**Kick-off: research drone with grasping legs**

Our customer is a robotics laboratory that builds its own flying test craft, about ten a year. It needs a multirotor drone that stands on its legs, and also picks up objects with them, for work on flight control under changing loads. Its technicians assemble and repair the craft with hand tools.

**Flight**
- Payload 0.5 kg. Target mass without payload 2.6 kg, battery included.
- Thrust at least twice the loaded weight, and five minutes of loaded hover.
- With any one motor dead, it must still hover loaded and land.
- A radio command must stop every rotor.

**Grasping**
- Upright or round objects 60 to 200 mm across and up to 150 mm tall.
- The legs close within 1 s.
- The craft must notice an object that stands too far up between the legs before it strikes the body.

**Handling and knocks**
- It fits a shelf bay 660 × 660 mm and 600 mm high.
- One person carries it by hand, loaded, with the hand clear of the propellers.
- It survives a 3 g landing without payload, shared by all legs, with half that force sideways on a leg.
- When it brushes an upright wall at up to 15° of tilt, no blade may touch the wall.
- It is used indoors, dry, at 10 to 35 °C.

**Must accept**
- The laboratory's battery: six cells, 22.2 V, 4,500 mAh, 66 × 115 × 44 mm, 650 g, changed without tools.
- Its 85 × 56 mm single-board computer, 10 W, with Wi-Fi.
- Four 24 mm reflective motion-capture markers in an uneven pattern.
- Its detachable skids, on two 16 mm tubes that lean outward by 25°.

**Design reasoning**

**1. What the loads come to**

The parts add up to 445 g of motors and propellers, 805 g of decks, guards and arms, 140 g of posts and bar, 445 g of hub and claw drive, 250 g of legs, 222 g of boards and 705 g of battery and plug: 3.01 kg. That misses the target, so I size everything for 3.01 kg; the wires, by my estimate under 0.1 kg, come on top and have to be weighed.

- Loaded weight: 3.51 × 9.81 = 34 N, or 8.6 N per arm with four arms.
- Landing: 3.01 × 9.81 × 3 / 4 = 22 N up on each foot, and 11 N sideways.
- Grip on an upright-sided object, with rubber at a friction of 0.7: 4.9 / (4 × 0.7) = 1.75 N per toe.

**2. Eight rotors on four arms**

Four single rotors of 250 mm would fit the shelf and hover on less power, but one dead motor leaves a corner without lift. Eight 178 mm rotors in a flat ring survive that. With 10 mm between blades and the same guards, though, they span at least 674 mm, against 660.

I stack them in pairs, one motor upright and one inverted, 185 mm from the centre. The blades then pass 10 mm outside the decks' edges, which lie 86 mm out along the arms. Neighbours and partners turn opposite ways.

Ideal hover power is 4 × 8.6^1.5 / √(2 × 1.2 × 0.0249) = 0.41 kW. At an overall efficiency of 51% that is 36 A. I expect 76 N at 120 A.

**3. A box-section arm between two decks**

A 3 mm laminate strip as wide as the arm has I = 23 × 3³ / 12 = 52 mm⁴. A hollow printed PA12 beam, 23 × 26 mm with 1.6 mm walls, has 14,100 mm⁴. Even with a sixth of the strip's modulus it is far stiffer: about 0.3 mm at 20 N over 99 mm, before the neck's share.

Solid columns round the bolts stop the decks from crushing the arm, and a key locates it in the lower deck.

Two motors base to base can't both be screwed to one solid seat. The lower one therefore goes on a 3 mm aluminium plate first. The plate's nose slides over a lip, four M3 screws hold its tail, and thrust presses it home. The upper motor's screws pull on a 2 mm aluminium backing plate, which spreads their load over the 2.5 mm printed roof.

**4. Sheet that radio passes through**

Decks, guards and leg plates are phenolic laminate, 2 or 3 mm thick. Carbon laminate is about five times as stiff, but it conducts under the boards and screens aerials. I accept the softer sheet and keep the decks 26 mm apart for stiffness.

**5. Guards as bumpers**

The guards lie in the upper deck's plane and reach 21 mm beyond the blade tips. The lower blades turn 48 mm below them, so an upright wall reaches a blade only at atan(21 / 48) = 23° of tilt. One level of guard saves the mass of two, but it doesn't keep fingers out. So a rocker switch in the hood's roof, under the carrying bar and 67 mm above the upper blades, holds every rotor still during handling: while it is off, the flight controller starts none. In flight the controller ignores it, so a broken wire can't drop the craft. The craft may fly only in a netted space with nobody inside, which the laboratory has yet to confirm.

**6. One servo closes four legs**

One servo per leg would weigh 4 × 82 g. A lead screw would hold without power, but each leg's ball moves 17 mm. At a 1 mm pitch that needs 17 turns in a second, so a fast motor and end switches.

I use one bus servo on the centre line, with a four-armed stainless crank and four ball links.

- Torque: the servo gives 1.4 N m rated, or 350 N mm per leg. Open, the link carries 350 / 17.4 = 20 N, and 27 mm of lever makes 540 N mm at the hinge. The grip needs 1.75 × 246 = 430 N mm; on the narrowest object the weight adds 1.225 × 49 = 60, but the hinge then gets about 700. Shut, the hinge gets about 780 N mm.
- Reach: the feet stand about 340 mm apart when open, and the toes about 45 mm when shut.
- Blocked leg: the controller caps the servo at 2.5 N m. One leg alone could then load its link with 2,500 / 11 = 227 N. The rod buckles at π² × 193,000 × 1.6 / 75.4² = 536 N, even taken at its thread core. The nylon eyes and the balls' seats have to be tested at 227 N.
- Mounting: the servo's back lies on a frame printed in one with the hub cage, which leads that load into four columns.

**7. Legs that land without the servo**

Each leg is two 2 mm plates, 20 mm apart, on a printed root, two spacers and a foot. The root's nose meets a bar across the truss tip. A straight landing puts 22 × 101 / 27 = 82 N there, and none on the servo. If the sideways force pushes the foot outward as well, the bar takes (22 × 101 + 11 × 227) / 27 = 175 N. If it pushes inward, 275 N mm are left at the hinge for the servo to hold.

A sideways load across the leg bends each plate most at its spacer screws, where 15.7 mm of width are left: 5.5 × 56 / 10.5 = 29 MPa, plus 3 MPa of direct stress and 22 × 59 / 181 = 7 MPa from the upward load, against about 100 MPa for the laminate. The hinge is a hardened 3 mm pin in two flanged plain bushes, whose flanges face the leg and so can't walk out.

**8. Feeling a tall object**

A sprung plunger hangs on the centre line and carries a round plate, 122 mm across and 161 mm above the floor; the hub's underside is at 220 mm. The plate lifts by up to 18 mm and frees a microswitch. A bare tip would miss an object that stands beside it. The hub's corners lie 61 mm from the centre line, and at the plate's level the shut legs stay 80 mm from it, so the plate covers the hub and clears the legs by 19 mm. A push at its edge jams the plunger in its 45.5 mm sleeve only above a friction of 45.5 / (2 × 61) = 0.37; I expect about 0.25 for acetal on aluminium. Servo current and angle sense the grip itself.

**9. Battery, boards and wires**

The pack lies on foam between a wedge and a low lip, under two straps that buckle between the pillars. The lip rises 5 mm above the foam, and the pack has 9.6 mm of room to lift. The keyed battery plug is the isolator. It carries 170 A, or 350 A for 10 s; eight motors at their peak draw 8 × 38 = 304 A, so the flight controller holds the pack to 170 A after that time.

- Two four-channel speed controllers, 55 A per channel against 38 A peak, lie between the decks with the flight controller.
- The computer sits under a vented hood.
- Upper motor wires run inside the arms, lower ones under them through a loop.
- No wire crosses a moving joint.
- The receiver's kill channel disarms all motors.

**10. Carrying bar and skids**

An 8 × 1 mm aluminium tube on two posts stands 144 mm above the upper blades. At midspan it sees 35 × 264 / 4 / 34.4 = 67 MPa. Sockets under the posts take the skid tubes, so the craft can land while its legs are full, if the skids reach below the load.

**Making ten a year**

No part repays tooling.
- Routed laminate: decks, top plate, guards, splices, hub plates, leg plates, the probe's plate. All holes and countersinks are reached from one face.
- Printed PA12: arms, pillars, hood, hub cage, trusses, leg roots, feet, and the small stops, post barrels, clamps, sockets, spacers, marker seat and probe guide. Hollows need powder exits; bearing seats are reamed.
- Laser-cut: aluminium motor and backing plates, the probe's disc, steel crank, rubber and foam pads.
- Sawn tube: posts, crossbar. Milled: T-blocks. Turned: probe and sleeve.
- Also made: push rods from wire with rolled threads, the probe's spring, two small circuit boards for power and claw, and the fused lead, from a battery plug, a socket and a fuse holder.
- Bought: motors, propellers, servo, ball links, bushes, pins, all other electronics, fasteners.

**Assembly and service**

1. Build each leg, pin it into its truss and fit its link.
2. Screw the servo with its crank into the cage; add hub plate, trusses, probe and floor, and last the probe's plate, which covers the floor's screws.
3. Fit both motors to each arm.
4. Load the lower deck with boards and arms, solder the wires and set it on the hub's standoffs.
5. Add the posts and the upper deck with pillars and guards. Eight long bolts clamp decks and arms to the hub.
6. Fit roof, bar and markers and power up through the fused lead. Then fit the propellers, then the battery.

A guard comes off with its splice screws; a leg comes out by one set screw and pin once its link is off.

**Check against the brief**

- Payload 0.5 kg: rated grip holds 4 × 0.7 × 2.2 = 6.1 N against 4.9 N. To be tested; climbs above about 1.25 g need short-time torque.
- Mass 2.6 kg: missed, 3.01 kg. I see no cheap way to shed 0.41 kg: can the laboratory accept it, plus the mass of the wires, the crank's lock and the trusses' feelers?
- Thrust: 76 / 34 = 2.2 times the weight, to be tested.
- Hover: 80% of 4.5 Ah at 36 A gives 6 minutes, to be tested.
- One motor dead: 9.5 N mean per rotor at 120 A against 8.6 N per arm. To be tested, with yaw control.
- Radio stop: wired through the flight controller; to be tested on all eight motors before the propellers go on.
- Object sizes: met by geometry, about 45 to 340 mm between the feet and 159 mm under the screw of the probe's plate. The feet swing up to 24 mm below floor level, so the legs must close in hover.
- Closing: 59° at 270°/s is 0.22 s unloaded; to be tested under load.
- Tall object: missed in part. Under the hub the plate notices it by geometry, to be tested at the plate's edge. The trusses reach further out: a 60 mm object whose middle stands more than 61 + 30 = 91 mm from the centre line can strike one unnoticed. Each truss needs a feeler of its own; until it has one, the craft may come down only on objects nearer than that.
- Shelf: met, 596 × 590 × 540 mm against 660 × 660 × 600 mm.
- Carrying: met only while the claw has power, since it drops the payload without; 67 MPa in the bar against 240 MPa of yield; the posts' screw holes see 35 / (2 × 3 × 1) = 6 MPa even if one post takes all. The crank needs a lock that keeps the grip without power until a command frees it, or a hand when the battery is flat. Set at 2.5 N m, the claw would hold 6.1 × 2.5 / 1.4 = 10.9 N; the lock's slip, mass and room beside the links have to be worked out.
- 3 g landing: to be tested.
- Wall at 15°: met to 23° by geometry; guard flex to be tested.
- Battery: met, 66 mm wide between pillars 90 mm apart; straps and plugs open by hand.
- Computer: it fits, but the 5 V, 2 A converter gives its 10 W with nothing to spare, so a stronger one has to be chosen.
- Markers: met, the six distances between them differ by at least 20 mm.
- Skids: the sockets fit 16 mm tubes at 25°; the laboratory must tell us their length.
- Use at 10 to 35 °C: to be tested, above all the computer under its hood when warm and the hover time when cold.
- Hand tools: keys, spanners, a cross-head screwdriver and a soldering iron should do; their reach is to be tried on the first craft.

Weak spots: the claw lets go without power, and no fuse protects the rotor supply, since a blown one would drop the craft. A short there can start a fire, so the first power-up after assembly and after each repair goes through a plug-in lead with a 10 A fuse, which is to come with the craft but isn't in the model yet. The computer and a stalled servo draw (10 + 28) / 22.2 = 1.7 A, well below it. A short in flight or after a crash stays unguarded: a fuse that carries 304 A but clears a short has to be worked out. The probe can't feel low objects, which the brief doesn't ask of it.

**Next steps**

The model that follows doesn't have the crank's lock or the trusses' feelers yet; all four steps hold up its release.

1. Design the crank's lock and test it with a full payload.
2. Try the probe with pushes at its plate's edge.
3. Get the laboratory's answers on mass, netting and skid length.
4. Design a feeler for each truss.

design.py (build123d, millimetres) builds the pieces and their assembly, and ends with product, the parts list, where each made piece names the folder of its shop programs. Its other words: bodies: what moves as one, the first standing still; joins: how the copies of a body hold; joints: a tree, each at 0 in the pose drawn; lifted: off the floor for this move; stops: copies that meet at the end of a range; loops: pins that close a linkage; followers: pushed along until they touch; springs: their two ends; cables: drawn only; order: each copy with the way it comes from, and how far; show: about six seconds of the product at work; yearly: how many are made in a year; spec: the ratings, loads, sizes and flows of such a product; drives: what moves each axis; tools: tool points with their payload; balances: it walks, flies, swims or balances. Part 1 of 4:

FILE: design.py
"""Coaxial eight-rotor research drone that stands on a four-finger claw.

Arms and legs lie along x and y. The body is turned 45 degrees to them: in its frame X runs
along the crossbar and the nose points to -Y.
"""

from math import acos, atan2, cos, degrees, hypot, radians, sin, sqrt, tan

from build123d import *


LAMINATE = "phenolic laminate"
THICK, THIN = 3, 2  # the two plate gauges
M2_CLEAR, M25_CLEAR, M3_CLEAR = 2.4, 2.8, 3.2
M3_SINK = 6.8  # countersink for ISO 10642
M3_INSERT, INSERT_L, INSERT_HOLE_L, SHORT_HOLE_L = 4, 4, 7, 6  # holes for heat-set inserts
SMALL_PILOT, LARGE_PILOT, SMALL_PILOT_L, LARGE_PILOT_L = 1.7, 2.3, 7, 9  # for 2.2 and 2.9 thread-forming screws
LEAD_IN = 0.4
FIT = 0.3  # play of a printed seat

# Levels above the floor
HUB_Z, HUB_H = 222, 78
HUB_TOP = HUB_Z + HUB_H
STANDOFF_L, STANDOFF_DEPTH, WASHER_T = 30, 8, 0.5
LOWER_Z = HUB_TOP + THICK + STANDOFF_L
ARM_Z, ARM_H = LOWER_Z + THICK, 26
UPPER_Z = ARM_Z + ARM_H
DECK_TOP = UPPER_Z + THICK
PILLAR_H = 61
TOP_Z = DECK_TOP + PILLAR_H
HOOD_Z = TOP_Z + THIN

# Rotors
MOTOR_R = 185  # centre line to motor axis
BELL_D, MOTOR_H, MOTOR_STUD = 34.6, 23.5, 17.5
MOTOR_BASE_D, MOTOR_BASE_T, MOTOR_PCD = 29, 3.5, 19  # four M3 on a 19 circle
STATOR_D, STATOR_H, STATOR_MID, STATOR_BORE = 28, 7, 12, 11.5
MOTOR_TUBE_H, MOTOR_BEARING = 18.5, (4, 9, 4)
PROP_D, PROP_PITCH, PROP_HUB_D, PROP_HUB_H, PROP_BORE = 178, 102, 14, 9.5, 5.05
PROP_FOILS = [(4, 9, 4.5), (14, 11.5, 3.4), (26, 16.5, 2.6), (41, 20, 2.1), (56, 19.5, 1.8), (70, 16, 1.5), (80, 12, 1.3), (86, 8.5, 1.1), (PROP_D / 2, 3.5, 0.9)]  # radius, chord, thickness
PROP_STEEPEST = 30
PROP_NUT_FLANGE = (11.8, 1)
UPPER_PROP_TURN = (-56, 60, 8, -40)
LOWER_PROP_TURN = (-74, 100, -11, -66)

# Arm, from the centre line outward and from its underside up
ROOT_IN, ROOT_IN_W, ROOT_W = 54, 32, 50
ROOT_FULL, ROOT_FLARE = (72, 84), 100
BEAM_W, ARM_WALL = 23, 1.6
SEAT_Z, SEAT_H, SEAT_ROOF = 7, 17, 2.5
NECK_TOP = 23
BEAM_UNDER, BEAM_OVER = (140, 148), (147, 157)  # where the beam steps in to the neck
OUTER_BOLT, ARM_SCREW = (76, 19), (59, 9)  # a pair through both decks, and a pair from below
ARM_BOSS_D, ARM_BOLT_CLEAR = 8, 3.4
ARM_KEY = (10, 6, 2.5)  # slides into a slot at the lower deck's edge
ARM_HATCH_X, ARM_HATCH, NECK_POCKET_END = 70, (24, 24), 147.5  # the wires are led by hand through the hatch
NECK_SEAM_X, NECK_SEAM = 156, (0.6, 0.4)
MOTOR_PLATE_T, SHAFT_CLEAR = 3, 9
BACKING, BACKING_T, BACKING_R = 23, 2, 5  # spreads the pull of the upper motor's screws over the seat's roof
TAIL_W, TAIL_L, TAIL_R, TAIL_SCREWS, TAIL_PITCH = 20, 37, 4, (20, 33), 12
LIP_W, LIP_T, LIP_PLAY, LIP_OVER, LIP_SLIDE = 8, 1.7, 0.3, 1.5, 2  # the motor plate's nose is slid over this lip
WIRE_WAY_W, WIRE_WAY = 9, [(135, 17.5), (161, 17.5), (166, 22), (166, ARM_H), (154, ARM_H), (154, 22), (135, 22)]
WIRE_WINDOW_X, WIRE_WINDOW = 67.5, (18, 7)
WIRE_CLIP_X, WIRE_CLIP, WIRE_CLIP_WALL = 128, 3, 1.2

# Decks and guards
DECK_FLAT = 86  # centre line to the deck's edge along an arm
DECK_DIAMOND = DECK_FLAT * sqrt(2)
GUARD_IN, GUARD_OUT, GUARD_SWEEP, GUARD_BLEND = 90, 110, 80.5, 40
GUARD_MID = (GUARD_IN + GUARD_OUT) / 2
GUARD_SEAM, ROOT_SPLICE_BOLTS = 165, (156, 175)
TIP_SPLICE_ARC, TIP_BOLT_ARC = 30, 20
NOSE_W, NOSE_NECK = 32, 24
LOWER_SIDE, LOWER_END, LOWER_TAB_W = 147, 110, 44
TOP_W, TOP_TIP = 140, 119
SPLICE_EDGE, SPLICE_LAP, SPLICE_CORNER = 6, 2, 3
WINDOW_R = 8
CABLE_WAY, ROOF_WAY, TRIM_T, TRIM_LIP = (32, 40), (18, 40), 0.8, 2  # windows that cables pass, lined with edge trim
UPPER_WAYS, LOWER_WAYS, ROOF_WAYS = [(-62, 0), (62, 0)], [(0, -48), (0, 60), (-43, 0)], [(-52, 0)]
HATCH = (44, 46)  # over the flight controller
UPPER_WINDOWS = [(0, -60, 48, 54), (0, 0, *HATCH), (0, 54, 44, 20), (-100, 0, 26, 26)]  # X, Y, width, length
LOWER_WINDOWS, LOWER_VENT_D = [(43, 0, *CABLE_WAY), (0, 95, 24, 18)], 28  # air for the controllers
TOP_WINDOWS = [(-10, 0, 46, 88), (42, 0, 42, 38), (31, -39, 22, 17), (31, 39, 22, 17)]  # air for the computer
TOP_TAIL_WINDOW = [(-50, 56, 5), (50, 56, 5), (0, 107, WINDOW_R)]

# Battery bay
BATTERY = (66, 115, 44)  # 334 cm3 for 650 g of cells
BATTERY_NOSE, PAD_T, PAD = -96, 4, (58, 105)
BATTERY_MID, BATTERY_TAIL = BATTERY_NOSE + BATTERY[1] / 2, BATTERY_NOSE + BATTERY[1]
END_PAD, END_PAD_T, END_PAD_Z, END_PAD_R = (42, 30), 2, 20, 9
STOP_W, STOP_L, STOP_H, STOP_TOE, STOP_BOLTS, STOP_FLOOR, STOP_BORE = 16, 29, 17, 3, (5, 19), 4, 6.5
STOP_Y = BATTERY_NOSE - END_PAD_T
TAIL_STOP_L, TAIL_STOP_H, TAIL_STOP_BOLTS, TAIL_STOP_SET = 25, 9, (10, 18), 2.5  # slotted, to suit the pack's length
STRAPS_Y, STRAP_W, STRAP_T, STRAP_SLOT, STRAP_SLOTS = (-27, 5), 20, 1.2, (25, 4), 69
BUCKLE = (2.5, 25, 10)  # on the pack's flank, in the opening between two pillars
PILLAR_X, PILLAR_Y, PILLAR_W, PILLAR_L = 50, 52.5, 10, 25
PILLAR_PITCH, PEG_D, PILLAR_WEB, PILLAR_POCKET = 13, 4, 2, (19, 43)  # screw outboard, peg inboard
HOOD_BASE, HOOD_TOP, HOOD_H, HOOD_WALL, HOOD_CORNER = (132, 100), (108, 84), 27, 1.2, (10, 5)
HOOD_SCREWS, HOOD_BOSS = (116, 62), (8, 8)
VENTS, VENT_PITCH, VENT = 10, 8, (15, 3.5)
MARKER_D, MARKER_RISE, MARKER_FOOT = 24, 10.5, (15, 1.5)
HOOD_MARKER = (3, -36)
ARMING_AT, ARMING_FLANGE, ARMING_BODY, ARMING_TAB, ARMING_PITCH = (-46, -9), (10, 15, 1.8), (8.5, 13, 11), (0.8, 3, 5), 7  # rocker switch in the hood's roof
GUARD_MARKERS = [(180, -53, 101, 0), (270, 78, 101, 0), (0, 3, 104, THICK)]  # arm, angle from the guard's tip, radius, packing under it
CRADLE, CRADLE_H, CRADLE_FLOOR, CRADLE_TURN = (9.5, 7.5), 6, 3.5, -3  # corner radius at foot and top

# Posts and crossbar
POST_X, POST_D, POST_L, TUBE_WALL = 132, 12, 190, 1
BAR_D, BAR_L, BAR_Z = 8, 374, 532
TEE, TEE_OVER, TEE_CORNER, TEE_CHAMFER, TEE_SCREW = (16, 18, 28), 8, 2, 1, 12  # TEE_SCREW: the post's screw below the bar
TEE_BORE = TEE[2] - TEE_OVER - (BAR_Z - ARM_Z - POST_L)
TUBE_FIT = 0.1
BARREL_D, BARREL_BOLT_Z, BARREL_SPOT = 24, 15, (9, 2)
BARREL_PEGS, BARREL_WALL, BARREL_RIB = 18, 1.2, 10
FLANGE_PITCH, FLANGE_W, FLANGE_T = 33, 10, 3
CLAMP_NECK, CLAMP_D, CLAMP_H, COLLAR_H = 18, 21, 19, 9
EAR_L, EAR_W, EAR_SCREW_X, SLIT = 17, 11, 12.5, 1.5
SOCKET_D, SOCKET_BORE, SOCKET_L, SOCKET_LEAN, SOCKET_X = 22, 16, 28, 25, -2.5  # takes a 16 mm skid tube
SOCKET_SCREW, SOCKET_BOSS, SOCKET_BOSS_D, SOCKET_DEPTH = 23, 14, 8, 21

# Hub
CAGE_FLAT, CAGE_CORNER, CAGE_WALL, COLUMN_T, RING_H, WEB_T = 45, 54, 3, 8, 13.5, 2
CHANNEL_WALL, COLUMN_HEAD = 2, 10
KEEPER_Z, KEEPER, KEEPER_SLIT = (28, 48), (1.5, 4), 0.8  # fingers that keep the probe's wires in a column
WEB_WINDOWS, SERVO_HEAD_CLEAR = [(-12, 0, 28, 40)], 5.2
SERVO_FRAME = [(14, 13, 8), (36.5, 30), (31, 35.5), (16, 25, 20), (-24, 25, 8), (-31, 35.5), (-37.5, 29)]  # half of its outline
COLUMN_SCREW = CAGE_CORNER - COLUMN_T / 2
HUB_PLATE_R, HUB_PLATE_W, FLOOR_FLAT, FLOOR_CORNER = 81, 50, 57, 55
HUB_SLOT_R, HUB_SLOT, KEY_SLOT_W = 65, (28, 20), 10
HUB_WINDOW_Y, HUB_WINDOW = 29, (44, 14)
FLOOR_VENT_R, FLOOR_VENT_D, TERMINAL_SLOT = 30, 28, 4

# Truss and leg, measured from the hinge: x outward, second value up
HINGE_R, HINGE_Z, LEG_SWING = 78.5, 227, 36
TRUSS_W, CHEEK_T, TRUSS_BOSS_R = 36, 3.5, 7
TRUSS_TIP, TRUSS_CROWN, TRUSS_TONGUE, TONGUE_T = (31, 4), -27, -40.5, 6
TRUSS_WINDOW = [(-6.5, 39), (18, 8.5), (-21, 8.5)]
TRUSS_STRUT, RAFTER_W, TRUSS_BELLY = [(-30, 8.5), (-13, 45)], 9, [(28, 0), (0, 0), (-8, -3), (-14, HUB_Z - HINGE_Z)]
STOP_BAR_X, STOP_BAR_H, SILL_OUT, SILL_W, SILL_BLEND = 24, 8.3, -21.5, 62, 22
SILL_POCKET = (8, 17, 11)
TONGUE_SCREW, SILL_SCREW = (44, 9), (50.5, 13)  # from the centre line
PIN_D, PIN_L, PIN_PLAY = 3, TRUSS_W, 0.02  # a hardened pin, pushed in by hand and locked in the leg's root
BUSH_D, BUSH_L, BUSH_FLANGE, BUSH_PLAY = 4.5, 5, (7.5, 0.75), 0.04  # plain bush 3 x 4.5 x 5
BUSH_SEAT, BUSH_BOSS_D, LEG_PLAY = 4.48, 11, 0.2  # the flanges face the leg, which keeps the bushes in
LEG_GAP = 20  # between the two plates
BUSH_Y = LEG_GAP / 2 + THIN + LEG_PLAY + BUSH_FLANGE[1]
LEG_LEAN, SHANK_IN, SHANK_OUT = 30.5, 8.5, 29  # the shank's edges, square from the hinge
SHANK_FROM, SHANK_TO, KNEE = 53, 163, 191.5
SPACERS_AT, SPACER_PITCH, SPACER_T = (51, 163.5), 14.5, 5.5
SPACER_HOLLOW = (8.5, 3.1)
HEEL, ROOT_CROWN, ROOT_SHOULDER, ROOT_NOTCH = 7, (1.5, 25), (12.5, 20), 22.5
ROOT_SCREWS = [(-3, 20), (10, 17), (30, -1)]
ROOT_UNDER, PLATE_HEEL = (8, 22.5), 5
ROOT_WINDOW = [(5, -4), (25, -2.5), (25, 1.5), (20.5, 1.5), (13, 12), (-4, 12), (-4, 5.5), (5, 5.5)]
ROOT_WEB, ROOT_RIM, ROOT_BOSS_D = 7, 2, 6
FOOT_TOP, PLATE_END = -151, -164
FOOT_WIDE, FOOT_SOLE, FOOT_WALL = (91.5, 121), (94.5, 108.5), 1.2
FOOT_SCREWS = [(99.5, -160), (114, -160)]
GRIP_H, GRIP_T, TOE_R = 41, 3, 2.5  # rubber, which also forms the toe
TOOTH_PITCH, TOOTH_DEPTH, TEETH, FIRST_TOOTH = 3.2, 1.2, 11, 5
SOLE_T, DRAIN_D, DRAIN_PITCH, FOOT_BOSS = 2.5, 5, 8, 7

# Claw drive
SERVO, SERVO_AXIS, SERVO_HOLES = (46.5, 28.5, 34), 11.25, (40, 22)  # bus servo, four M2.5 in its back
SERVO_TOP = HUB_TOP - 6.5
SERVO_SOCKET_AT, SERVO_SOCKET = (-10.5, -8), (10, 4.5, 2)
SERVO_MID = SERVO_AXIS - SERVO[0] / 2
HORN_D, HORN_T, HORN_GAP, HORN_BOSS, HORN_PCD, HORN_SCREW_CLEAR = 20.5, 3, 0.3, 8, 16, 2.2
CRANK_R, CRANK_T, CRANK_ARM, CRANK_HUB, CRANK_BORE = 18, 3, 8, 22, 8.1
STOP_PIN_D, STOP_PIN_L = 6, 6  # on one long arm of the crank; it meets the servo's flank when the claw is shut
CRANK_Z = SERVO_TOP - SERVO[2] - HORN_T - CRANK_T
BALL_D, BALL_FLAT, BALL_FOOT, BALL_CONE = 7, 3, 4.5, (2.8, 2, 1.8)
EYE_D, EYE_T, EYE_L, EYE_THREAD, EYE_SHANK = 10, 2.8, 17, 10, 5.2
LEG_BALL, BALL_LEAN = (-5.5, 27.5), 18
BALL_INSERT_L, BALL_BOSS_D = 10, 8
ROD_L, ROD_WIRE, ROD_M, ROD_THREAD = 58, 2.7, 3, 12  # half a turn of an eye sets a leg by half a degree

# Touch probe: a sprung plunger, guided at both ends of an acetal sleeve
PROBE_D, PROBE_TIP, PROBE_HEAD, PROBE_TAP_L = 5.9, 163, (12, 2), 8  # the head seats the feeler plate, and passes through the hub's floor
FEELER_R, FEELER_VENT_R, FEELER_VENT_D, FEELER_VENTS = 61, 42, 28, 8  # spans the hub's floor, clear of the shut legs
PROBE_LIFT, PROBE_COLLAR_D, PROBE_STEM_D, PROBE_THREAD_L = 18, 4.6, 3.9, 6  # the collar centres the spring and ends the stroke
SLEEVE_D, SLEEVE_Z, COLLAR_D, COLLAR_Z = 9, 184, 12, 215
SLEEVE_BORES, SLEEVE_STEP_Z, SLEEVE_PRESS = (6, 4), 225, 0.05
SPRING_D, SPRING_WIRE, SPRING_COILS, SPRING_FREE, SPRING_L = 5.6, 0.4, 14, 38, 27  # 1.2 N at rest, 3.3 N pushed home
DISC_D, DISC_T, DISC_HOLE = 24, 1, 2.2  # holds the switch down until the probe is lifted
GUIDE_H, GUIDE_ROOF, GUIDE_SCREWS, GUIDE_FOOT, GUIDE_WALL = 9, 1.5, 20, (6, 8), 2.5
SWITCH_L, SWITCH_H, SWITCH_T, SWITCH_BELOW, SWITCH_PITCH, SWITCH_HOLE = 12.8, 6.5, 5.8, 1.5, 6.5, 2
SWITCH_PX, SWITCH_PD, SWITCH_FREE, SWITCH_PRESS = -1.5, 1.6, 5.9, 0.6  # plunger: place, diameter, free top, and how far it is held down; it switches at 0.4
SWITCH_TX, SWITCH_TERM_W, SWITCH_TERM_L, SWITCH_TERM_T = [-5.08, 0, 5.08], 1.2, 3.5, 0.5
SWITCH_SET, SWITCH_WASHER = 0.8, (2.2, 5, 0.3)  # the switch is set in slots, with the probe hanging
SWITCH_R = COLLAR_D / 2 + FIT + SWITCH_L / 2
SWITCH_Z = HUB_Z + GUIDE_H + SWITCH_PRESS - SWITCH_FREE

# Electronics, in the body's frame
PCB_T, PCB_CORNER, STACK, STACK_RISE = 1.6, 3, 30.5, 4  # the 30.5 x 30.5 M3 stack pattern
BOARD_Z = ARM_Z + STACK_RISE
ESC_X, ESC = 86, (44, 42)
ESC_PAD_Y, ESC_PAD_PITCH, ESC_SOCKET = 19, 4, (4.5, 10, 3)
ESC_LANDS = {"red": (-19, 8.5), "black": (-19, -8.5)}  # plus and minus, in the controller's own frame
AUTOPILOT, NUT_H = 38, 2.4
GROMMET_D, GROMMET_WAIST, GROMMET_LIP = 6, 4.2, 2.5  # rubber above, below and through the board
AUTOPILOT_BOARD_Z = ARM_Z + NUT_H + GROMMET_LIP
POWER_Y, POWER_BOARD, POWER_HOLES = 50, (54, 44), (45, 35)  # hangs under the tail, its plugs at the open edge
POWER_LANDS, LAND_HOLE = {"red": (-4, -2), "black": (-11, -2)}, 1.6
INLET_Y, INLET, INLET_R, INLET_WINDOW = 80, (30, 15, 14), 3, (34, 19)  # battery socket with 8 mm contacts, flush with the upper deck
INLET_BOLTS, INLET_EAR, INLET_RISE = 40, (8, 2.5), 15
INLET_PITCH, INLET_LUG, INLET_NOSE, INLET_GRIP = 15, (7, 12), 10, 16
JST = {"XH": (2.5, 4.9, 5.75, 7, 9.8), "PH": (2, 3.9, 4.5, 6, 8), "ZH": (1.5, 3, 3.5, 4.5, 5.6)}  # pitch, length beyond the pins, depth, header's height, mated height
PLUGS = {"computer": ("XH", 4), "claw": ("PH", 2), "supply": ("XH", 2), "servo": ("XH", 3), "autopilot": ("PH", 3), "probe": ("ZH", 2)}  # series and ways; no two are alike
POWER_PLUGS = {"computer": (9, -17), "claw": (-6, -17)}
CLAW_Y, CLAW_BOARD, CLAW_HOLES = -95, (40, 34), (32, 21)
CLAW_PLUGS = {"servo": (6, -12.5), "probe": (-6, -12.5), "supply": (6, 12.5), "autopilot": (-6, 12.5)}
RADIO_Y, RADIO, RADIO_FOOT, RADIO_CAN = -95, (44, 30), 7, (26, 22, 5)
TIE_Y, TIE_W, TIE_T, TIE_HEAD, TIE_HOLE = -92, 2.5, 1, (4, 4.7, 3.5), 4
RECEIVER_AT, RECEIVER, RECEIVER_PLUG = (100, -9), (24, 16, 8), 7
REGULATOR_AT, REGULATOR = (-12, -43), (40, 18, 21)
COMPUTER, COMPUTER_HOLES, COMPUTER_OFF, COMPUTER_RISE = (85, 56), (58, 49), -10, 5
HEADER_Y, HEADER_PITCH, HEADER_PIN, HEADER_BASE, HEADER_H = 24.5, 2.54, 0.64, 2.5, 8.5  # the computer's 2 x 20 pins
HEADER_PINS, HEADER_PLUG_PINS = 20, 5  # in a row; the first five pairs carry 5 V and the serial line
LEAD_Z, LEAD_BEND = 38, 21  # where the leads leave the pack, above its underside, and their radius
MONITOR_AT, MONITOR, BALANCE_WAYS = (-26, 40), (22, 26, 7), 7
BALANCE_PLUG, BALANCE_OUT = (18.3, 9, 4.2), 3  # JST XH
SADDLE_AT, SADDLE, SADDLE_WAY, SADDLE_T = (12, -27), (12, 8), (9, 2), 1  # holds the claw's leads on the hub plate

UP, DOWN = (0, 0, 1), (0, 0, -1)
BASE = (Align.CENTER, Align.CENTER, Align.MIN)
HANG = (Align.CENTER, Align.CENTER, Align.MAX)


def polar(r, angle, x=0, y=0):
    return x + r * cos(radians(angle)), y + r * sin(radians(angle))


def turned(point, angle):
    return polar(hypot(*point), degrees(atan2(point[1], point[0])) + angle)


def grid(dx, dy, x=0, y=0):
    return [(x + i * dx / 2, y + j * dy / 2) for i in (-1, 1) for j in (-1, 1)]


def pairs(point, first=0):
    """A pair of holes astride each of the four arms."""
    return [turned((point[0], side * point[1]), first + 90 * k) for k in range(4) for side in (-1, 1)]


def about_x(corners):
    """Half an outline, completed by its mirror image."""
    return corners + [(x, -y, *r) for x, y, *r in corners[::-1] if y]


def about_xy(corners):
    """A quarter of an outline, completed about both axes."""
    return about_x(corners + [(-x, y, *r) for x, y, *r in corners[::-1] if x])


def outline(corners):
    """A face through corners (x, y) or (x, y, radius)."""
    face = Face(Wire.make_polygon([c[:2] for c in corners]))
    for x, y, r in (c for c in corners if len(c) == 3):
        face = face.fillet_2d(r, [face.vertices().sort_by_distance((x, y, 0))[0]])
    return face


def octagon(flat, corner):
    side = corner * sqrt(2) - flat
    return outline(about_xy([(flat, side), (side, flat)]))


def shank(along, out):
    """A point of the leg's slanted shank."""
    return turned((out, -along), LEG_LEAN)


def at(x, y, z, way=UP):
    """A place whose own z points the given way: a screw's head, a hole's mouth."""
    return Plane((x, y, z), z_dir=way).location


def mouths(part, radius):
    """The rims of the holes of one radius."""
    return part.edges().filter_by(GeomType.CIRCLE).filter_by(lambda e: abs(e.radius - radius) < 1e-4)


# ---------------------------------------------------------------- decks and guards

GUARD_CENTRE = polar(MOTOR_R, 45)
GUARD_END = 45 - GUARD_SWEEP  # where the ring runs out into a straight


def guard_edge(r, x=None, y=None):
    """The point with that x or y on the straight that leaves the ring at radius r."""
    x0, y0 = polar(r, GUARD_END, *GUARD_CENTRE)
    slope = -1 / tan(radians(GUARD_END))
    return (x, y0 + (x - x0) * slope) if y is None else (x0 + (y - y0) / slope, y)


SEAM_HALF = guard_edge(GUARD_IN, x=GUARD_SEAM)[1]
ARM_BOLTS, ARM_SCREWS = pairs(OUTER_BOLT, 45), pairs(ARM_SCREW, 45)
INLET_SPOTS = [(side * INLET_BOLTS / 2, INLET_Y) for side in (-1, 1)]
FLANGE_BOLTS = grid(2 * POST_X, FLANGE_PITCH)
PILLAR_SCREWS = grid(2 * PILLAR_X, 2 * PILLAR_Y + PILLAR_PITCH)
PILLAR_PEGS = grid(2 * PILLAR_X, 2 * PILLAR_Y - PILLAR_PITCH)
ESC_BOLTS = grid(STACK, STACK, ESC_X) + grid(STACK, STACK, -ESC_X)
POWER_BOLTS = grid(*POWER_HOLES, y=POWER_Y)
CLAW_BOLTS = grid(*CLAW_HOLES, y=CLAW_Y)
COMPUTER_BOLTS = grid(*COMPUTER_HOLES, x=COMPUTER_OFF)
STOP_SPOTS = [(0, STOP_Y - y) for y in STOP_BOLTS] + [(0, BATTERY_TAIL + y) for y in TAIL_STOP_BOLTS]
COLUMN_SCREWS = [polar(COLUMN_SCREW, 45 + 90 * k) for k in range(4)]


def windows(rows, ways=(), way=CABLE_WAY):
    with BuildSketch() as plan:
        for x, y, width, length in rows + [(*spot, *way) for spot in ways]:
            with Locations((x, y)):
                RectangleRounded(width, length, WINDOW_R)
    return plan.sketch


def make_edge_trim(way, thickness):
    """A rubber channel, laid round the inside of a window."""
    with BuildPart() as trim:
        with BuildSketch(Plane.XY.offset(-TRIM_T)):
            RectangleRounded(*[size + 2 * TRIM_LIP for size in way], WINDOW_R + TRIM_LIP)
            RectangleRounded(*[size - 2 * TRIM_T for size in way], WINDOW_R - TRIM_T, mode=Mode.SUBTRACT)
        extrude(amount=thickness + 2 * TRIM_T)
        with BuildSketch():
            Circle(max(way))
            RectangleRounded(*way, WINDOW_R, mode=Mode.SUBTRACT)
        extrude(amount=thickness, mode=Mode.SUBTRACT)
    return trim.part


def make_upper_deck():
    waist = guard_edge(GUARD_IN, y=NOSE_NECK / 2)[0]
    with BuildPart() as deck:
        with BuildSketch():
            add(outline(about_xy([(GUARD_SEAM, SEAM_HALF), (DECK_DIAMOND - SEAM_HALF, SEAM_HALF, 30),
                                  (NOSE_W / 2, DECK_DIAMOND - NOSE_W / 2, 12), (NOSE_NECK / 2, waist, 6), (SEAM_HALF, GUARD_SEAM)])))
            add(windows(UPPER_WINDOWS, UPPER_WAYS), mode=Mode.SUBTRACT)
            with Locations(*[(side * STRAP_SLOTS / 2, y) for side in (-1, 1) for y in STRAPS_Y]):
                SlotOverall(*STRAP_SLOT, rotation=90, mode=Mode.SUBTRACT)
            with Locations((0, INLET_Y)):
                RectangleRounded(*INLET_WINDOW, INLET_R + 1, mode=Mode.SUBTRACT)
        extrude(amount=THICK)
        with Locations(*ARM_BOLTS, *FLANGE_BOLTS, *STOP_SPOTS, *[polar(ROOT_SPLICE_BOLTS[0], 90 * k) for k in range(4)]):
            Hole(M3_CLEAR / 2)
        with Locations(*PILLAR_PEGS):
            Hole((PEG_D + FIT) / 2)
        with GridLocations(2 * POST_X, 0, 2, 1):
            Hole((POST_D + FIT) / 2)
        with Locations(*[at(x, y, 0, DOWN) for x, y in PILLAR_SCREWS]):
            CounterSinkHole(M3_CLEAR / 2, M3_SINK / 2, counter_sink_angle=90)
    return deck.part


def make_lower_deck():
    tab = LOWER_TAB_W / 2
    with BuildPart() as deck:
        with BuildSketch():
            add(outline(about_xy([(LOWER_SIDE, tab, 10), (DECK_DIAMOND - tab, tab, 30), (tab, DECK_DIAMOND - tab, 6), (tab, LOWER_END, 4)])))
            add(windows(LOWER_WINDOWS, LOWER_WAYS), mode=Mode.SUBTRACT)
            with GridLocations(ESC_X, 0, 3, 1):
                Circle(LOWER_VENT_D / 2, mode=Mode.SUBTRACT)
            with PolarLocations(DECK_FLAT, 4, 45):  # slots for the arms' keys
                SlotOverall(2 * ARM_KEY[0] + FIT, ARM_KEY[1] + FIT, mode=Mode.SUBTRACT)
        extrude(amount=THICK)
        with Locations(*ARM_BOLTS, *ARM_SCREWS, *FLANGE_BOLTS, *ESC_BOLTS, *POWER_BOLTS, *CLAW_BOLTS, *INLET_SPOTS, *grid(STACK, STACK)):
            Hole(M3_CLEAR / 2)
        with GridLocations(2 * POST_X, BARREL_PEGS, 2, 2):
            Hole((PEG_D + FIT) / 2)
        with Locations(*[(s * (RADIO[0] + TIE_T) / 2, TIE_Y) for s in (-1, 1)]):  # for the cable tie
            Hole(TIE_HOLE / 2)
    return deck.part


def make_top_plate():
    with BuildPart() as plate:
        with BuildSketch():
            add(outline(about_xy([(TOP_W / 2, DECK_DIAMOND - TOP_W / 2, 5), (DECK_DIAMOND - TOP_TIP, TOP_TIP)])))
            add(windows(TOP_WINDOWS, ROOF_WAYS, ROOF_WAY), mode=Mode.SUBTRACT)
            add(outline(TOP_TAIL_WINDOW), mode=Mode.SUBTRACT)
        extrude(amount=THIN)
        with Locations(*PILLAR_SCREWS, *grid(*HOOD_SCREWS)):
            Hole(M3_CLEAR / 2)
        with Locations(*PILLAR_PEGS):
            Hole((PEG_D + FIT) / 2)
        with Locations(*COMPUTER_BOLTS):
            Hole(M25_CLEAR / 2)
    return plate.part


def make_guard():
    """A gull wing: about a quarter of a ring for each of two neighbouring rotors."""
    ring = lambda r, angle: polar(r, angle, *GUARD_CENTRE)
    crotch, seam = guard_edge(GUARD_OUT, y=0), (GUARD_SEAM, SEAM_HALF)
    with BuildPart() as guard:
        with BuildSketch() as plan:
            with BuildLine():
                Line(crotch, ring(GUARD_OUT, GUARD_END))
                CenterArc(GUARD_CENTRE, GUARD_OUT, GUARD_END, GUARD_SWEEP)
                Line(ring(GUARD_OUT, 45), ring(GUARD_IN, 45))
                CenterArc(GUARD_CENTRE, GUARD_IN, GUARD_END, GUARD_SWEEP)
                Polyline(ring(GUARD_IN, GUARD_END), seam, (GUARD_SEAM, 0), crotch)
            make_face()
            mirror(about=Plane.XZ)
            fillet(plan.vertices().sort_by_distance(crotch)[0], GUARD_BLEND)
        extrude(amount=THICK)
        x, y = ring(GUARD_MID, 45 - TIP_BOLT_ARC / 2)
        with Locations((x, y), (x, -y), (ROOT_SPLICE_BOLTS[1], 0)):
            Hole(M3_CLEAR / 2)
    return guard.part


def make_tip_splice():
    """Laps the seam of two guards; its origin is the motor's axis."""
    with BuildPart() as splice:
        with BuildSketch() as plan:
            Circle(GUARD_OUT)
            Circle(GUARD_IN, mode=Mode.SUBTRACT)
            add(outline(about_x([(0, 0), polar(2 * GUARD_OUT, TIP_SPLICE_ARC / 2)])), mode=Mode.INTERSECT)
            fillet(plan.vertices().filter_by(lambda v: abs(v.Y) > 1), SPLICE_CORNER)
        extrude(amount=THICK)
        with PolarLocations(GUARD_MID, 2, -TIP_BOLT_ARC / 2, 2 * TIP_BOLT_ARC):
            Hole(M3_CLEAR / 2)
    return splice.part


def make_root_splice():
    """Laps the seam of deck and guard."""
    (inner, outer), half = ROOT_SPLICE_BOLTS, SEAM_HALF + SPLICE_LAP
    with BuildPart() as splice:
        with BuildSketch():
            add(outline(about_x([(inner - SPLICE_EDGE, SPLICE_EDGE + 1, SPLICE_CORNER), (*guard_edge(GUARD_IN, y=half), SPLICE_CORNER), (outer + SPLICE_EDGE, half, SPLICE_EDGE)])))
        extrude(amount=THICK)
        with Locations(*[(x, 0) for x in ROOT_SPLICE_BOLTS]):
            Hole(M3_CLEAR / 2)
    return splice.part


# ---------------------------------------------------------------- arms and rotors

MOTOR_HOLES = [polar(MOTOR_PCD / 2, 45 + 90 * k) for k in range(4)]
TAIL_HOLES = [(-x, side * TAIL_PITCH / 2) for x in TAIL_SCREWS for side in (-1, 1)]


def make_arm():
    half, roof, ledge = BEAM_W / 2, SEAT_Z + SEAT_H - SEAT_ROOF, SEAT_Z + MOTOR_PLATE_T
    plan = outline(about_x([(ROOT_IN, ROOT_IN_W / 2, 5), (ROOT_FULL[0], ROOT_W / 2, 10), (ROOT_FULL[1], ROOT_W / 2, 8), (ROOT_FLARE, half, 25), (MOTOR_R, half)]))
    side = outline([(ROOT_IN, 0), (BEAM_UNDER[0], 0, 8), (BEAM_UNDER[1], SEAT_Z, 4), (MOTOR_R, SEAT_Z),
                    (MOTOR_R, NECK_TOP), (BEAM_OVER[1], NECK_TOP, 15), (BEAM_OVER[0], ARM_H, 15), (ROOT_IN, ARM_H)])
    bolts, screws = pairs(OUTER_BOLT)[:2], pairs(ARM_SCREW)[:2]
    with BuildPart() as arm:
        with BuildSketch():
            add(plan)
        extrude(amount=ARM_H)
        with BuildSketch(Plane.XZ):
            add(side)
        extrude(amount=ROOT_W, both=True, mode=Mode.INTERSECT)
        with Locations((MOTOR_R, 0, SEAT_Z)):  # motor seat, a cup that opens downward
            Cylinder(BELL_D / 2, SEAT_H, align=BASE)
        with BuildSketch():
            with Locations((MOTOR_R, 0)):
                RectangleRounded(BACKING + 2 * FIT, BACKING + 2 * FIT, BACKING_R)
        extrude(amount=roof, mode=Mode.SUBTRACT)
        with BuildSketch():  # recess in which the motor plate slides home
            with Locations((MOTOR_R - LIP_SLIDE / 2, 0)):
                SlotCenterToCenter(LIP_SLIDE, MOTOR_BASE_D + 2 * FIT)
            with Locations((MOTOR_R, 0)):
                RectangleRounded(TAIL_L + LIP_SLIDE + FIT, TAIL_W + 2 * FIT, TAIL_R, align=(Align.MAX, Align.CENTER))
        extrude(amount=ledge, mode=Mode.SUBTRACT)
        with BuildSketch(Plane.XY.offset(SEAT_Z)):  # lip under the plate's nose
            with Locations((MOTOR_R, 0)):
                Circle(BELL_D / 2)
            with Locations((MOTOR_R + MOTOR_BASE_D / 2 - LIP_OVER, 0)):
                Rectangle(BELL_D, LIP_W, align=(Align.MIN, Align.CENTER), mode=Mode.INTERSECT)
        extrude(amount=-LIP_T - LIP_PLAY)
        with Locations((MOTOR_R, 0, SEAT_Z)):
            Cylinder(MOTOR_BASE_D / 2 + FIT, LIP_PLAY, align=HANG, mode=Mode.SUBTRACT)
        with BuildSketch(Plane.XY.offset(ARM_WALL)):  # hollow, with a column round each bolt
            add(plan)
            offset(amount=-ARM_WALL)
            split(bisect_by=Plane.YZ.offset(BEAM_UNDER[0] - ARM_WALL), keep=Keep.BOTTOM)
            with Locations(*bolts):
                SlotOverall(ARM_BOSS_D + 2 * ARM_WALL, ARM_BOSS_D, rotation=90, mode=Mode.SUBTRACT)
        extrude(amount=ARM_H - 2 * ARM_WALL, mode=Mode.SUBTRACT)
        with Locations((NECK_POCKET_END, 0, ledge + ARM_WALL)):
            Box(BEAM_W, BEAM_W - 2 * ARM_WALL, NECK_TOP - ledge - ARM_WALL, align=(Align.MAX, Align.CENTER, Align.MIN), mode=Mode.SUBTRACT)
        with BuildSketch(Plane.XY.offset(ARM_H)):
            with Locations((ARM_HATCH_X, 0)):
                RectangleRounded(*ARM_HATCH, WINDOW_R)
        extrude(amount=-ARM_WALL, mode=Mode.SUBTRACT)
        with Locations(*screws):
            Cylinder(ARM_BOSS_D / 2, SHORT_HOLE_L + ARM_WALL, align=BASE)
            Cylinder(M3_INSERT / 2, SHORT_HOLE_L, align=BASE, mode=Mode.SUBTRACT)
        with BuildSketch():
            with Locations((DECK_FLAT - ARM_KEY[0] / 2, 0)):
                SlotOverall(*ARM_KEY[:2])
        extrude(amount=-ARM_KEY[2])
        with BuildSketch(Plane.XZ):  # way for the upper motor's wires
            add(outline(WIRE_WAY))
        extrude(amount=WIRE_WAY_W / 2, both=True, mode=Mode.SUBTRACT)
        with BuildSketch(Plane.XZ):  # wire windows in both flanks of the root
            with Locations((WIRE_WINDOW_X, ARM_H / 2)):
                SlotOverall(*WIRE_WINDOW, rotation=90)
        extrude(amount=ROOT_W, both=True, mode=Mode.SUBTRACT)
        with BuildSketch(Plane.YZ.offset(WIRE_CLIP_X)):  # loop for the lower motor's wires
            with Locations((0, -WIRE_CLIP / 2)):
                RectangleRounded(WIRE_WAY_W + 2 * WIRE_CLIP_WALL, WIRE_CLIP + 2 * WIRE_CLIP_WALL, WIRE_CLIP_WALL)
                Rectangle(WIRE_WAY_W, WIRE_CLIP, mode=Mode.SUBTRACT)
        extrude(amount=WIRE_CLIP / 2, both=True)
        with Locations((NECK_SEAM_X, -half), (NECK_SEAM_X, half)):  # seam down both flanks of the neck
            Box(NECK_SEAM[0], 2 * NECK_SEAM[1], ARM_H, align=BASE, mode=Mode.SUBTRACT)
        with Locations(*bolts):
            Hole(ARM_BOLT_CLEAR / 2)
        with Locations((MOTOR_R, 0, roof)):
            Cylinder(SHAFT_CLEAR / 2, SEAT_ROOF, align=BASE, mode=Mode.SUBTRACT)
            with Locations(*MOTOR_HOLES):
                Cylinder(M3_CLEAR / 2, SEAT_ROOF, align=BASE, mode=Mode.SUBTRACT)
        with Locations(*[(MOTOR_R + x, y, ledge) for x, y in TAIL_HOLES]):
            Cylinder(M3_INSERT / 2, SHORT_HOLE_L, align=BASE, mode=Mode.SUBTRACT)
    return arm.part


def make_motor_plate():
    """Carries the inverted motor; its tail points to the arm's root."""
    with BuildPart() as plate:
        with BuildSketch():
            Circle(MOTOR_BASE_D / 2)
            RectangleRounded(TAIL_L, TAIL_W, TAIL_R, align=(Align.MAX, Align.CENTER))
        extrude(amount=MOTOR_PLATE_T)
        Hole(SHAFT_CLEAR / 2)
        with Locations(*MOTOR_HOLES, *TAIL_HOLES):
            Hole(M3_CLEAR / 2)
    return plate.part


def make_backing_plate():
    with BuildPart() as plate:
        with BuildSketch():
            RectangleRounded(BACKING, BACKING, BACKING_R)
        extrude(amount=BACKING_T)
        Hole(SHAFT_CLEAR / 2)
        with Locations(*MOTOR_HOLES):
            Hole(M3_CLEAR / 2)
    return plate.part


def make_motor_base():
    _, seat, width = MOTOR_BEARING
    with BuildPart() as base:
        with BuildSketch():
            Circle(MOTOR_BASE_D / 2)
            with PolarLocations(MOTOR_BASE_D / 2, 4):
                Circle(5.5, mode=Mode.SUBTRACT)
        extrude(amount=MOTOR_BASE_T)
        Cylinder(STATOR_BORE / 2, MOTOR_TUBE_H, align=BASE)
        with PolarLocations(MOTOR_PCD / 2, 4, 45):
            Hole(1.5)
        Hole(seat / 2 - 1)
        Cylinder(seat / 2, width + 2, align=BASE, mode=Mode.SUBTRACT)
        with Locations((0, 0, MOTOR_TUBE_H)):
            Hole(seat / 2, width)
    return base.part


def make_motor_stator():
    """Twelve wound teeth."""
    with BuildPart() as stator:
        with BuildSketch(Plane.XY.offset(STATOR_MID)):
            Circle(STATOR_D / 2)
            with PolarLocations(STATOR_D / 2 - 2, 12, 15):
                Rectangle(8, 1.2, mode=Mode.SUBTRACT)
        extrude(amount=STATOR_H / 2, both=True)
        with Locations((0, 0, STATOR_MID - 0.5)):
            with PolarLocations(STATOR_D / 2 - 3.5, 12):
                Box(5, 3.6, STATOR_H + 6)
        Hole(STATOR_BORE / 2, MOTOR_H)
        Cylinder(STATOR_BORE / 2, MOTOR_H, align=BASE, mode=Mode.SUBTRACT)
    return stator.part


def make_motor_bearing():
    bore, outer, width = MOTOR_BEARING
    return sleeve(bore + 0.04, outer, width)


def make_motor_bell():
    """Barrel-shaped bell with its 14 magnets, its shaft and the shaft's end screw."""
    r, shaft, top, ring = BELL_D / 2, MOTOR_BEARING[0] / 2, MOTOR_H + MOTOR_STUD, STATOR_D / 2 + 1.7
    with BuildPart() as bell:
        with BuildSketch(Plane.XZ):
            with BuildLine():
                ThreePointArc((r - 1, 5.5), (r, STATOR_MID), (r - 1, 19))
                ThreePointArc((r - 1, 19), (r - 5, 21.5), (PROP_HUB_D / 2, MOTOR_H - 1))
                Polyline((PROP_HUB_D / 2, MOTOR_H - 1), (PROP_HUB_D / 2, MOTOR_H), (2.5, MOTOR_H), (2.5, top - 0.5), (2, top), (0, top), (0, 0.3), (3.2, 0.3), (3.2, 1.9), (shaft, 1.9),
                         (shaft, MOTOR_TUBE_H + 0.1), (3, MOTOR_TUBE_H + 0.1), (3, 20), (r - 5, 20), (ring, 17.5), (ring, 5.5), (r - 1, 5.5))
            make_face()
        revolve(axis=Axis.Z)
        with BuildSketch(Plane.XY.offset(STATOR_MID)):
            with PolarLocations(ring - 0.6, 14):
                Rectangle(1.6, 5)
        extrude(amount=STATOR_H / 2, both=True)
        with BuildSketch(Plane.XY.offset(17)):  # air windows between the spokes
            with PolarLocations(0, 7):
                add(outline(about_x([(7.5, 1.8, 1), (14.5, 5.2, 1.5)])))
        extrude(amount=6, mode=Mode.SUBTRACT)
    return bell.part


def make_propeller_ccw():
    """Two blades; lifts along +z when it turns anticlockwise, seen from above."""
    sections = []
    for r, chord, thickness in PROP_FOILS:
        twist = min(degrees(atan2(PROP_PITCH, radians(360) * r)), PROP_STEEPEST)
        lead, trail = polar(chord / 2, twist), polar(-chord / 2, twist)
        with BuildSketch(Plane.YZ.offset(r)) as foil:
            with BuildLine():
                ThreePointArc(lead, polar(0.7 * thickness, twist + 90), trail)
                ThreePointArc(trail, polar(0.3 * thickness, twist - 90), lead)
            make_face()
        sections.append(foil.sketch)
    with BuildPart() as propeller:
        blade = loft(sections)
        add(blade.rotate(Axis.Z, 180))
        Cylinder(PROP_HUB_D / 2, PROP_HUB_H)
        Hole(PROP_BORE / 2)
    return propeller.part


def make_propeller_cw():
    with BuildPart() as propeller:
        add(make_propeller_ccw())
        mirror(about=Plane.XZ, mode=Mode.REPLACE)
    return propeller.part


# ---------------------------------------------------------------- battery bay

def make_pillar():
    """Screw and peg at each end; the screws lie toward +y."""
    with BuildPart() as pillar:
        Box(PILLAR_W, PILLAR_L, PILLAR_H, align=BASE)
        fillet(pillar.edges().filter_by(Axis.Z), 1)
        with BuildSketch(Plane.YZ.offset(PILLAR_W / 2), Plane.YZ.offset(-PILLAR_WEB / 2)):  # both flanks are sunk to a web
            with Locations((0, PILLAR_H / 2)):
                RectangleRounded(*PILLAR_POCKET, 2)
        extrude(amount=(PILLAR_WEB - PILLAR_W) / 2, mode=Mode.SUBTRACT)
        for z, way, peg in ((0, DOWN, THICK), (PILLAR_H, UP, THIN)):
            with Locations(at(0, PILLAR_PITCH / 2, z, way)):
                Hole(M3_INSERT / 2, INSERT_HOLE_L)
            with Locations(at(0, -PILLAR_PITCH / 2, z, way)):
                Cylinder(PEG_D / 2, peg - 0.3, align=BASE)
        chamfer(pillar.edges().group_by(Axis.Z)[0] + pillar.edges().group_by(Axis.Z)[-1], LEAD_IN)
    return pillar.part


def hood_section(size, corner, inset, z):
    x, y = size[0] / 2 - inset, size[1] / 2 - inset
    return Pos(0, 0, z) * outline(about_xy([(x, y - corner), (x - corner, y)]))


def make_hood():
    outer = [hood_section(HOOD_BASE, HOOD_CORNER[0], 0, 0), hood_section(HOOD_TOP, HOOD_CORNER[1], 0, HOOD_H)]
    inner = [hood_section(HOOD_BASE, HOOD_CORNER[0], HOOD_WALL + 0.2, 0), hood_section(HOOD_TOP, HOOD_CORNER[1], HOOD_WALL - 0.3, HOOD_H - HOOD_WALL)]
    with BuildPart() as hood:
        skin = loft(outer, ruled=True)
        loft(inner, ruled=True, mode=Mode.SUBTRACT)
        with BuildSketch():  # screw bosses, webbed to the walls
            with Locations(*grid(*HOOD_SCREWS)):
                Circle(HOOD_BOSS[0] / 2)
            with Locations(*grid(HOOD_SCREWS[0] + HOOD_BOSS[0], HOOD_SCREWS[1])):
                Rectangle(HOOD_BOSS[0], HOOD_BOSS[0])
        bosses = extrude(amount=HOOD_BOSS[1], mode=Mode.PRIVATE)
        add(bosses & skin)
        with Locations(*[at(x, y, 0, DOWN) for x, y in grid(*HOOD_SCREWS)]):
            Hole(M3_INSERT / 2, INSERT_HOLE_L - 1)
        with BuildSketch(Plane.XZ.offset(-HOOD_BASE[1] / 2)):  # vents in the tail face
            with Locations((0, HOOD_H / 2)):
                with GridLocations(VENT_PITCH, 0, VENTS, 1):
                    SlotOverall(*VENT, rotation=90)
        extrude(amount=12, mode=Mode.SUBTRACT)
        with Locations((*ARMING_AT, HOOD_H)):  # the arming switch snaps in here
            Box(ARMING_BODY[0] - 0.04, ARMING_BODY[1] - 0.04, 2 * HOOD_WALL, align=HANG, mode=Mode.SUBTRACT)
    return hood.part


def make_arming_switch():
    """Its flange stands on z = 0; body and solder tabs hang below."""
    with BuildPart() as switch:
        Box(*ARMING_FLANGE, align=BASE)
        Box(*ARMING_BODY, align=HANG)
        with Locations(Location((0, 0, ARMING_FLANGE[2]), (10, 0, 0))):  # rocker
            Box(6.5, 11, 3)
        with Locations(*[(0, side * ARMING_PITCH / 2, -ARMING_BODY[2]) for side in (-1, 1)]):
            Box(*ARMING_TAB, align=HANG)
    return switch.part


def make_battery_stop():
    """A wedge; the battery bears on its face at y = 0."""
    with BuildPart() as stop:
        with BuildSketch(Plane.YZ):
            add(outline([(0, 0), (0, STOP_H, 1), (-STOP_L, STOP_TOE), (-STOP_L, 0)]))
        extrude(amount=STOP_W / 2, both=True)
        with Locations(*[(0, -y, STOP_H) for y in STOP_BOLTS]):
            CounterBoreHole(M3_CLEAR / 2, STOP_BORE / 2, STOP_H - STOP_FLOOR)
    return stop.part


def make_tail_stop():
    """A low lip, over which the battery is lifted; it bears on the face at y = 0."""
    with BuildPart() as stop:
        Box(STOP_W, TAIL_STOP_L, STOP_FLOOR, align=(Align.CENTER, Align.MIN, Align.MIN))
        Box(STOP_W, STOP_FLOOR, TAIL_STOP_H, align=(Align.CENTER, Align.MIN, Align.MIN))
        fillet(stop.edges().group_by(Axis.Z)[-1].filter_by(Axis.X), 1)
        with BuildSketch():
            with Locations((0, sum(TAIL_STOP_BOLTS) / 2)):
                SlotCenterToCenter(TAIL_STOP_BOLTS[1] - TAIL_STOP_BOLTS[0] + 2 * TAIL_STOP_SET, ARM_BOLT_CLEAR, rotation=90)
        extrude(amount=STOP_FLOOR, mode=Mode.SUBTRACT)
    return stop.part


def make_battery_pad():
    with BuildPart() as pad:
        with BuildSketch():
            RectangleRounded(*PAD, 6)
            add(windows([(0, -BATTERY_MID, *HATCH)]), mode=Mode.SUBTRACT)
        extrude(amount=PAD_T)
    return pad.part


def make_end_pad():
    with BuildPart() as pad:
        with BuildSketch():
            RectangleRounded(*END_PAD, END_PAD_R)
        extrude(amount=END_PAD_T)
    return pad.part


def make_battery():
    with BuildPart() as battery:
        Box(*BATTERY, align=(Align.CENTER, Align.MIN, Align.MIN))
        fillet(battery.edges(), 3)
    return battery.part


def band(width, height, thickness, radius):
    """A strap drawn tight round a section in the xz plane."""
    with BuildSketch(Plane.XZ) as loop:
        RectangleRounded(width + 2 * thickness, height + 2 * thickness, radius + thickness)
        RectangleRounded(width, height, radius, mode=Mode.SUBTRACT)
    return loop.sketch


STRAP_H = THICK + PAD_T + BATTERY[2]


def make_battery_strap():
    loop = band(BATTERY[0], STRAP_H, STRAP_T, 0.4)
    with BuildPart() as strap:
        extrude(loop, amount=STRAP_W / 2, both=True)
        with Locations((BATTERY[0] / 2 + STRAP_T, 0, BUCKLE[2] / 2)):
            Box(*BUCKLE, align=(Align.MIN, Align.CENTER, Align.CENTER))
    return strap.part


def make_marker():
    with BuildPart() as marker:
        with Locations((0, 0, MARKER_RISE)):
            Sphere(MARKER_D / 2)
        split(bisect_by=Plane.XY)
        Cylinder(MARKER_FOOT[0] / 2, MARKER_FOOT[1], align=BASE)
    return marker.part


def make_marker_seat():
    """A spare cradle that lifts a marker clear of the guard."""
    with BuildPart() as seat:
        with BuildSketch():
            RegularPolygon(CRADLE[0], 8, rotation=22.5)
        with BuildSketch(Plane.XY.offset(CRADLE_H)):
            RegularPolygon(CRADLE[1], 8, rotation=22.5)
        loft(ruled=True)
        with Locations(at(0, 0, CRADLE_FLOOR + MARKER_D / 2, (1, 0, 0))):
            Cylinder(MARKER_D / 2, MARKER_D, mode=Mode.SUBTRACT)
    return seat.part


# ---------------------------------------------------------------- posts and crossbar

def flange(x, r):
    """Two bolt ears astride a post, blended into a disc of radius r."""
    with BuildSketch() as plan:
        SlotCenterToCenter(FLANGE_PITCH, FLANGE_W, rotation=90)
        with Locations((x, 0)):
            Circle(r)
        fillet(plan.vertices().filter_by(lambda v: 1 < abs(v.Y) < r), 3)
        with GridLocations(0, FLANGE_PITCH, 1, 2):
            Circle(M3_CLEAR / 2, mode=Mode.SUBTRACT)
    return plan.sketch


def make_post_clamp():
    foot, screw_z = flange(0, CLAMP_D / 2), CLAMP_H - COLLAR_H / 2
    with BuildPart() as clamp:
        extrude(foot, amount=FLANGE_T)
        Cylinder(CLAMP_NECK / 2, CLAMP_H, align=BASE)
        with BuildSketch(Plane.XY.offset(CLAMP_H - COLLAR_H)):
            Circle(CLAMP_D / 2)
            with Locations((EAR_L / 2, 0)):
                RectangleRounded(EAR_L, EAR_W, 1.5)
        extrude(amount=COLLAR_H)
        Hole((POST_D + TUBE_FIT) / 2)
        chamfer(mouths(clamp, (POST_D + TUBE_FIT) / 2), LEAD_IN)
        with Locations((0, 0, FLANGE_T + 1)):  # slit
            Box(EAR_L + 1, SLIT, CLAMP_H, align=(Align.MIN, Align.CENTER, Align.MIN), mode=Mode.SUBTRACT)
        with Locations(at(EAR_SCREW_X, -EAR_W / 2, screw_z, (0, -1, 0))):
            CounterBoreHole(M3_CLEAR / 2, M3_INSERT / 2, EAR_W / 2)
    return clamp.part

def make_post_barrel():
    with BuildPart() as barrel:
        Cylinder(BARREL_D / 2, ARM_H, align=BASE)
        Hole((POST_D + FIT) / 2)
        chamfer(mouths(barrel, (POST_D + FIT) / 2), LEAD_IN)
        with BuildSketch():  # hollow on both sides of the bolt
            Circle(BARREL_D / 2 - BARREL_WALL)
            Circle((POST_D + FIT) / 2 + LEAD_IN + BARREL_WALL, mode=Mode.SUBTRACT)
            Rectangle(BARREL_RIB, BARREL_D, mode=Mode.SUBTRACT)
        extrude(amount=ARM_H, mode=Mode.SUBTRACT)
        with GridLocations(0, BARREL_PEGS, 1, 2):  # pegs in the lower deck turn the post's holes square to the bar
            Cylinder(PEG_D / 2, THICK - FIT, align=HANG)
        chamfer(barrel.edges().group_by(Axis.Z)[0], LEAD_IN)
        with Locations(*[at(0, s * BARREL_D / 2, BARREL_BOLT_Z, (0, s, 0)) for s in (-1, 1)]):
            CounterBoreHole(M3_CLEAR / 2, BARREL_SPOT[0] / 2, BARREL_SPOT[1])
    return barrel.part


SOCKET_AXIS = Pos(SOCKET_X, 0, 0) * Rot(0, -SOCKET_LEAN, 0)


def make_skid_socket():
    """Hangs from z = 0 and leans outward."""
    foot = flange(SOCKET_X, SOCKET_D / 2 + 1.5)
    with BuildPart() as socket:
        with Locations(SOCKET_AXIS * Pos(0, 0, -SOCKET_L)):
            Cylinder(SOCKET_D / 2, SOCKET_L + SOCKET_D, align=BASE)
        split(bisect_by=Plane.XY, keep=Keep.BOTTOM)
        extrude(foot, amount=-FLANGE_T)
        with Locations(SOCKET_AXIS * at(SOCKET_BOSS, 0, -SOCKET_SCREW, (1, 0, 0))):
            Cylinder(SOCKET_BOSS_D / 2, INSERT_L + 1, align=HANG)
            Hole(M3_INSERT / 2, INSERT_HOLE_L)
        with Locations(SOCKET_AXIS * at(0, 0, -SOCKET_L, DOWN)):
            CounterSinkHole((SOCKET_BORE + FIT) / 2, SOCKET_BORE / 2 + 0.6, SOCKET_DEPTH, 90)
    return socket.part


POST_HOLES = (BARREL_BOLT_Z, BAR_Z - TEE_SCREW - ARM_Z)


def make_post():
    with BuildPart() as post:
        Cylinder(POST_D / 2, POST_L, align=BASE)
        Hole(POST_D / 2 - TUBE_WALL)
        with Locations(*[at(0, 0, z, (0, 1, 0)) for z in POST_HOLES]):
            Cylinder(M3_CLEAR / 2, 2 * POST_D, mode=Mode.SUBTRACT)
    return post.part


def make_crossbar():
    with BuildPart() as bar:
        with BuildSketch(Plane.YZ):
            Circle(BAR_D / 2)
            Circle(BAR_D / 2 - TUBE_WALL, mode=Mode.SUBTRACT)
        extrude(amount=BAR_L / 2, both=True)
        with Locations(*[at(x, 0, 0, (0, 1, 0)) for x in (-POST_X, POST_X)]):
            Cylinder(M3_CLEAR / 2, 2 * BAR_D, mode=Mode.SUBTRACT)
    return bar.part


TEE_SCREWS = [(0, -1), (-TEE_SCREW, 1)]  # height, and the face that takes the head


def make_tee_block():
    """Its origin lies on the crossbar's axis."""
    bottom = TEE_OVER - TEE[2]
    with BuildPart() as block:
        with BuildSketch(Plane.XY.offset(bottom)):
            RectangleRounded(*TEE[:2], TEE_CORNER)
        extrude(amount=TEE[2])
        with Locations(at(0, 0, bottom, DOWN)):
            CounterSinkHole((POST_D + TUBE_FIT) / 2, POST_D / 2 + LEAD_IN, TEE_BORE, 90)
        chamfer(block.edges().group_by(Axis.Z)[-1], TEE_CHAMFER)
        with Locations(*[at(side * TEE[0] / 2, 0, 0, (side, 0, 0)) for side in (-1, 1)]):
            CounterSinkHole((BAR_D + TUBE_FIT) / 2, BAR_D / 2 + LEAD_IN, TEE[0] / 2, 90)
        for z, side in TEE_SCREWS:
            with Locations(at(0, side * TEE[1] / 2, z, (0, side, 0))):
                CounterSinkHole(M3_CLEAR / 2, M3_SINK / 2, TEE[1] / 2, 90)
                Hole(1.5)  # the far wall is tapped M3
    return block.part


# ---------------------------------------------------------------- hub

SERVO_SCREWS = grid(*SERVO_HOLES, x=SERVO_MID)
SERVO_SCREW_Z = SERVO_TOP + 3.5
WIRE_COLUMN = 225  # the column that takes the probe's wires; the switch points to it
GUIDE_SPOTS = [polar(GUIDE_SCREWS / 2, WIRE_COLUMN + turn) for turn in (-90, 90)]


def make_hub_plate():
    half, crook = HUB_PLATE_W / 2, FLOOR_CORNER * sqrt(2) - HUB_PLATE_W / 2
    with BuildPart() as plate:
        with BuildSketch():
            add(outline(about_xy([(HUB_PLATE_R, half, 5), (crook, half, 4), (half, crook, 4), (half, HUB_PLATE_R, 5)])))
            RectangleRounded(*CABLE_WAY, WINDOW_R, rotation=90, mode=Mode.SUBTRACT)
            with GridLocations(SERVO_HOLES[0] - 2 * SERVO_MID, 0, 2, 1):  # a key reaches the servo's screws
                SlotCenterToCenter(SERVO_HOLES[1], KEY_SLOT_W, rotation=90, mode=Mode.SUBTRACT)
            with Locations((0, HUB_WINDOW_Y)):
                SlotOverall(*HUB_WINDOW, mode=Mode.SUBTRACT)
            with PolarLocations(HUB_SLOT_R, 4):
                SlotOverall(*HUB_SLOT, rotation=90, mode=Mode.SUBTRACT)
        extrude(amount=THICK)
        with Locations(*pairs(OUTER_BOLT)):
            Hole(M3_CLEAR / 2)
        with Locations(*[(x, y, THICK) for x, y in pairs(TONGUE_SCREW) + COLUMN_SCREWS]):
            CounterSinkHole(M3_CLEAR / 2, M3_SINK / 2, counter_sink_angle=90)
    return plate.part
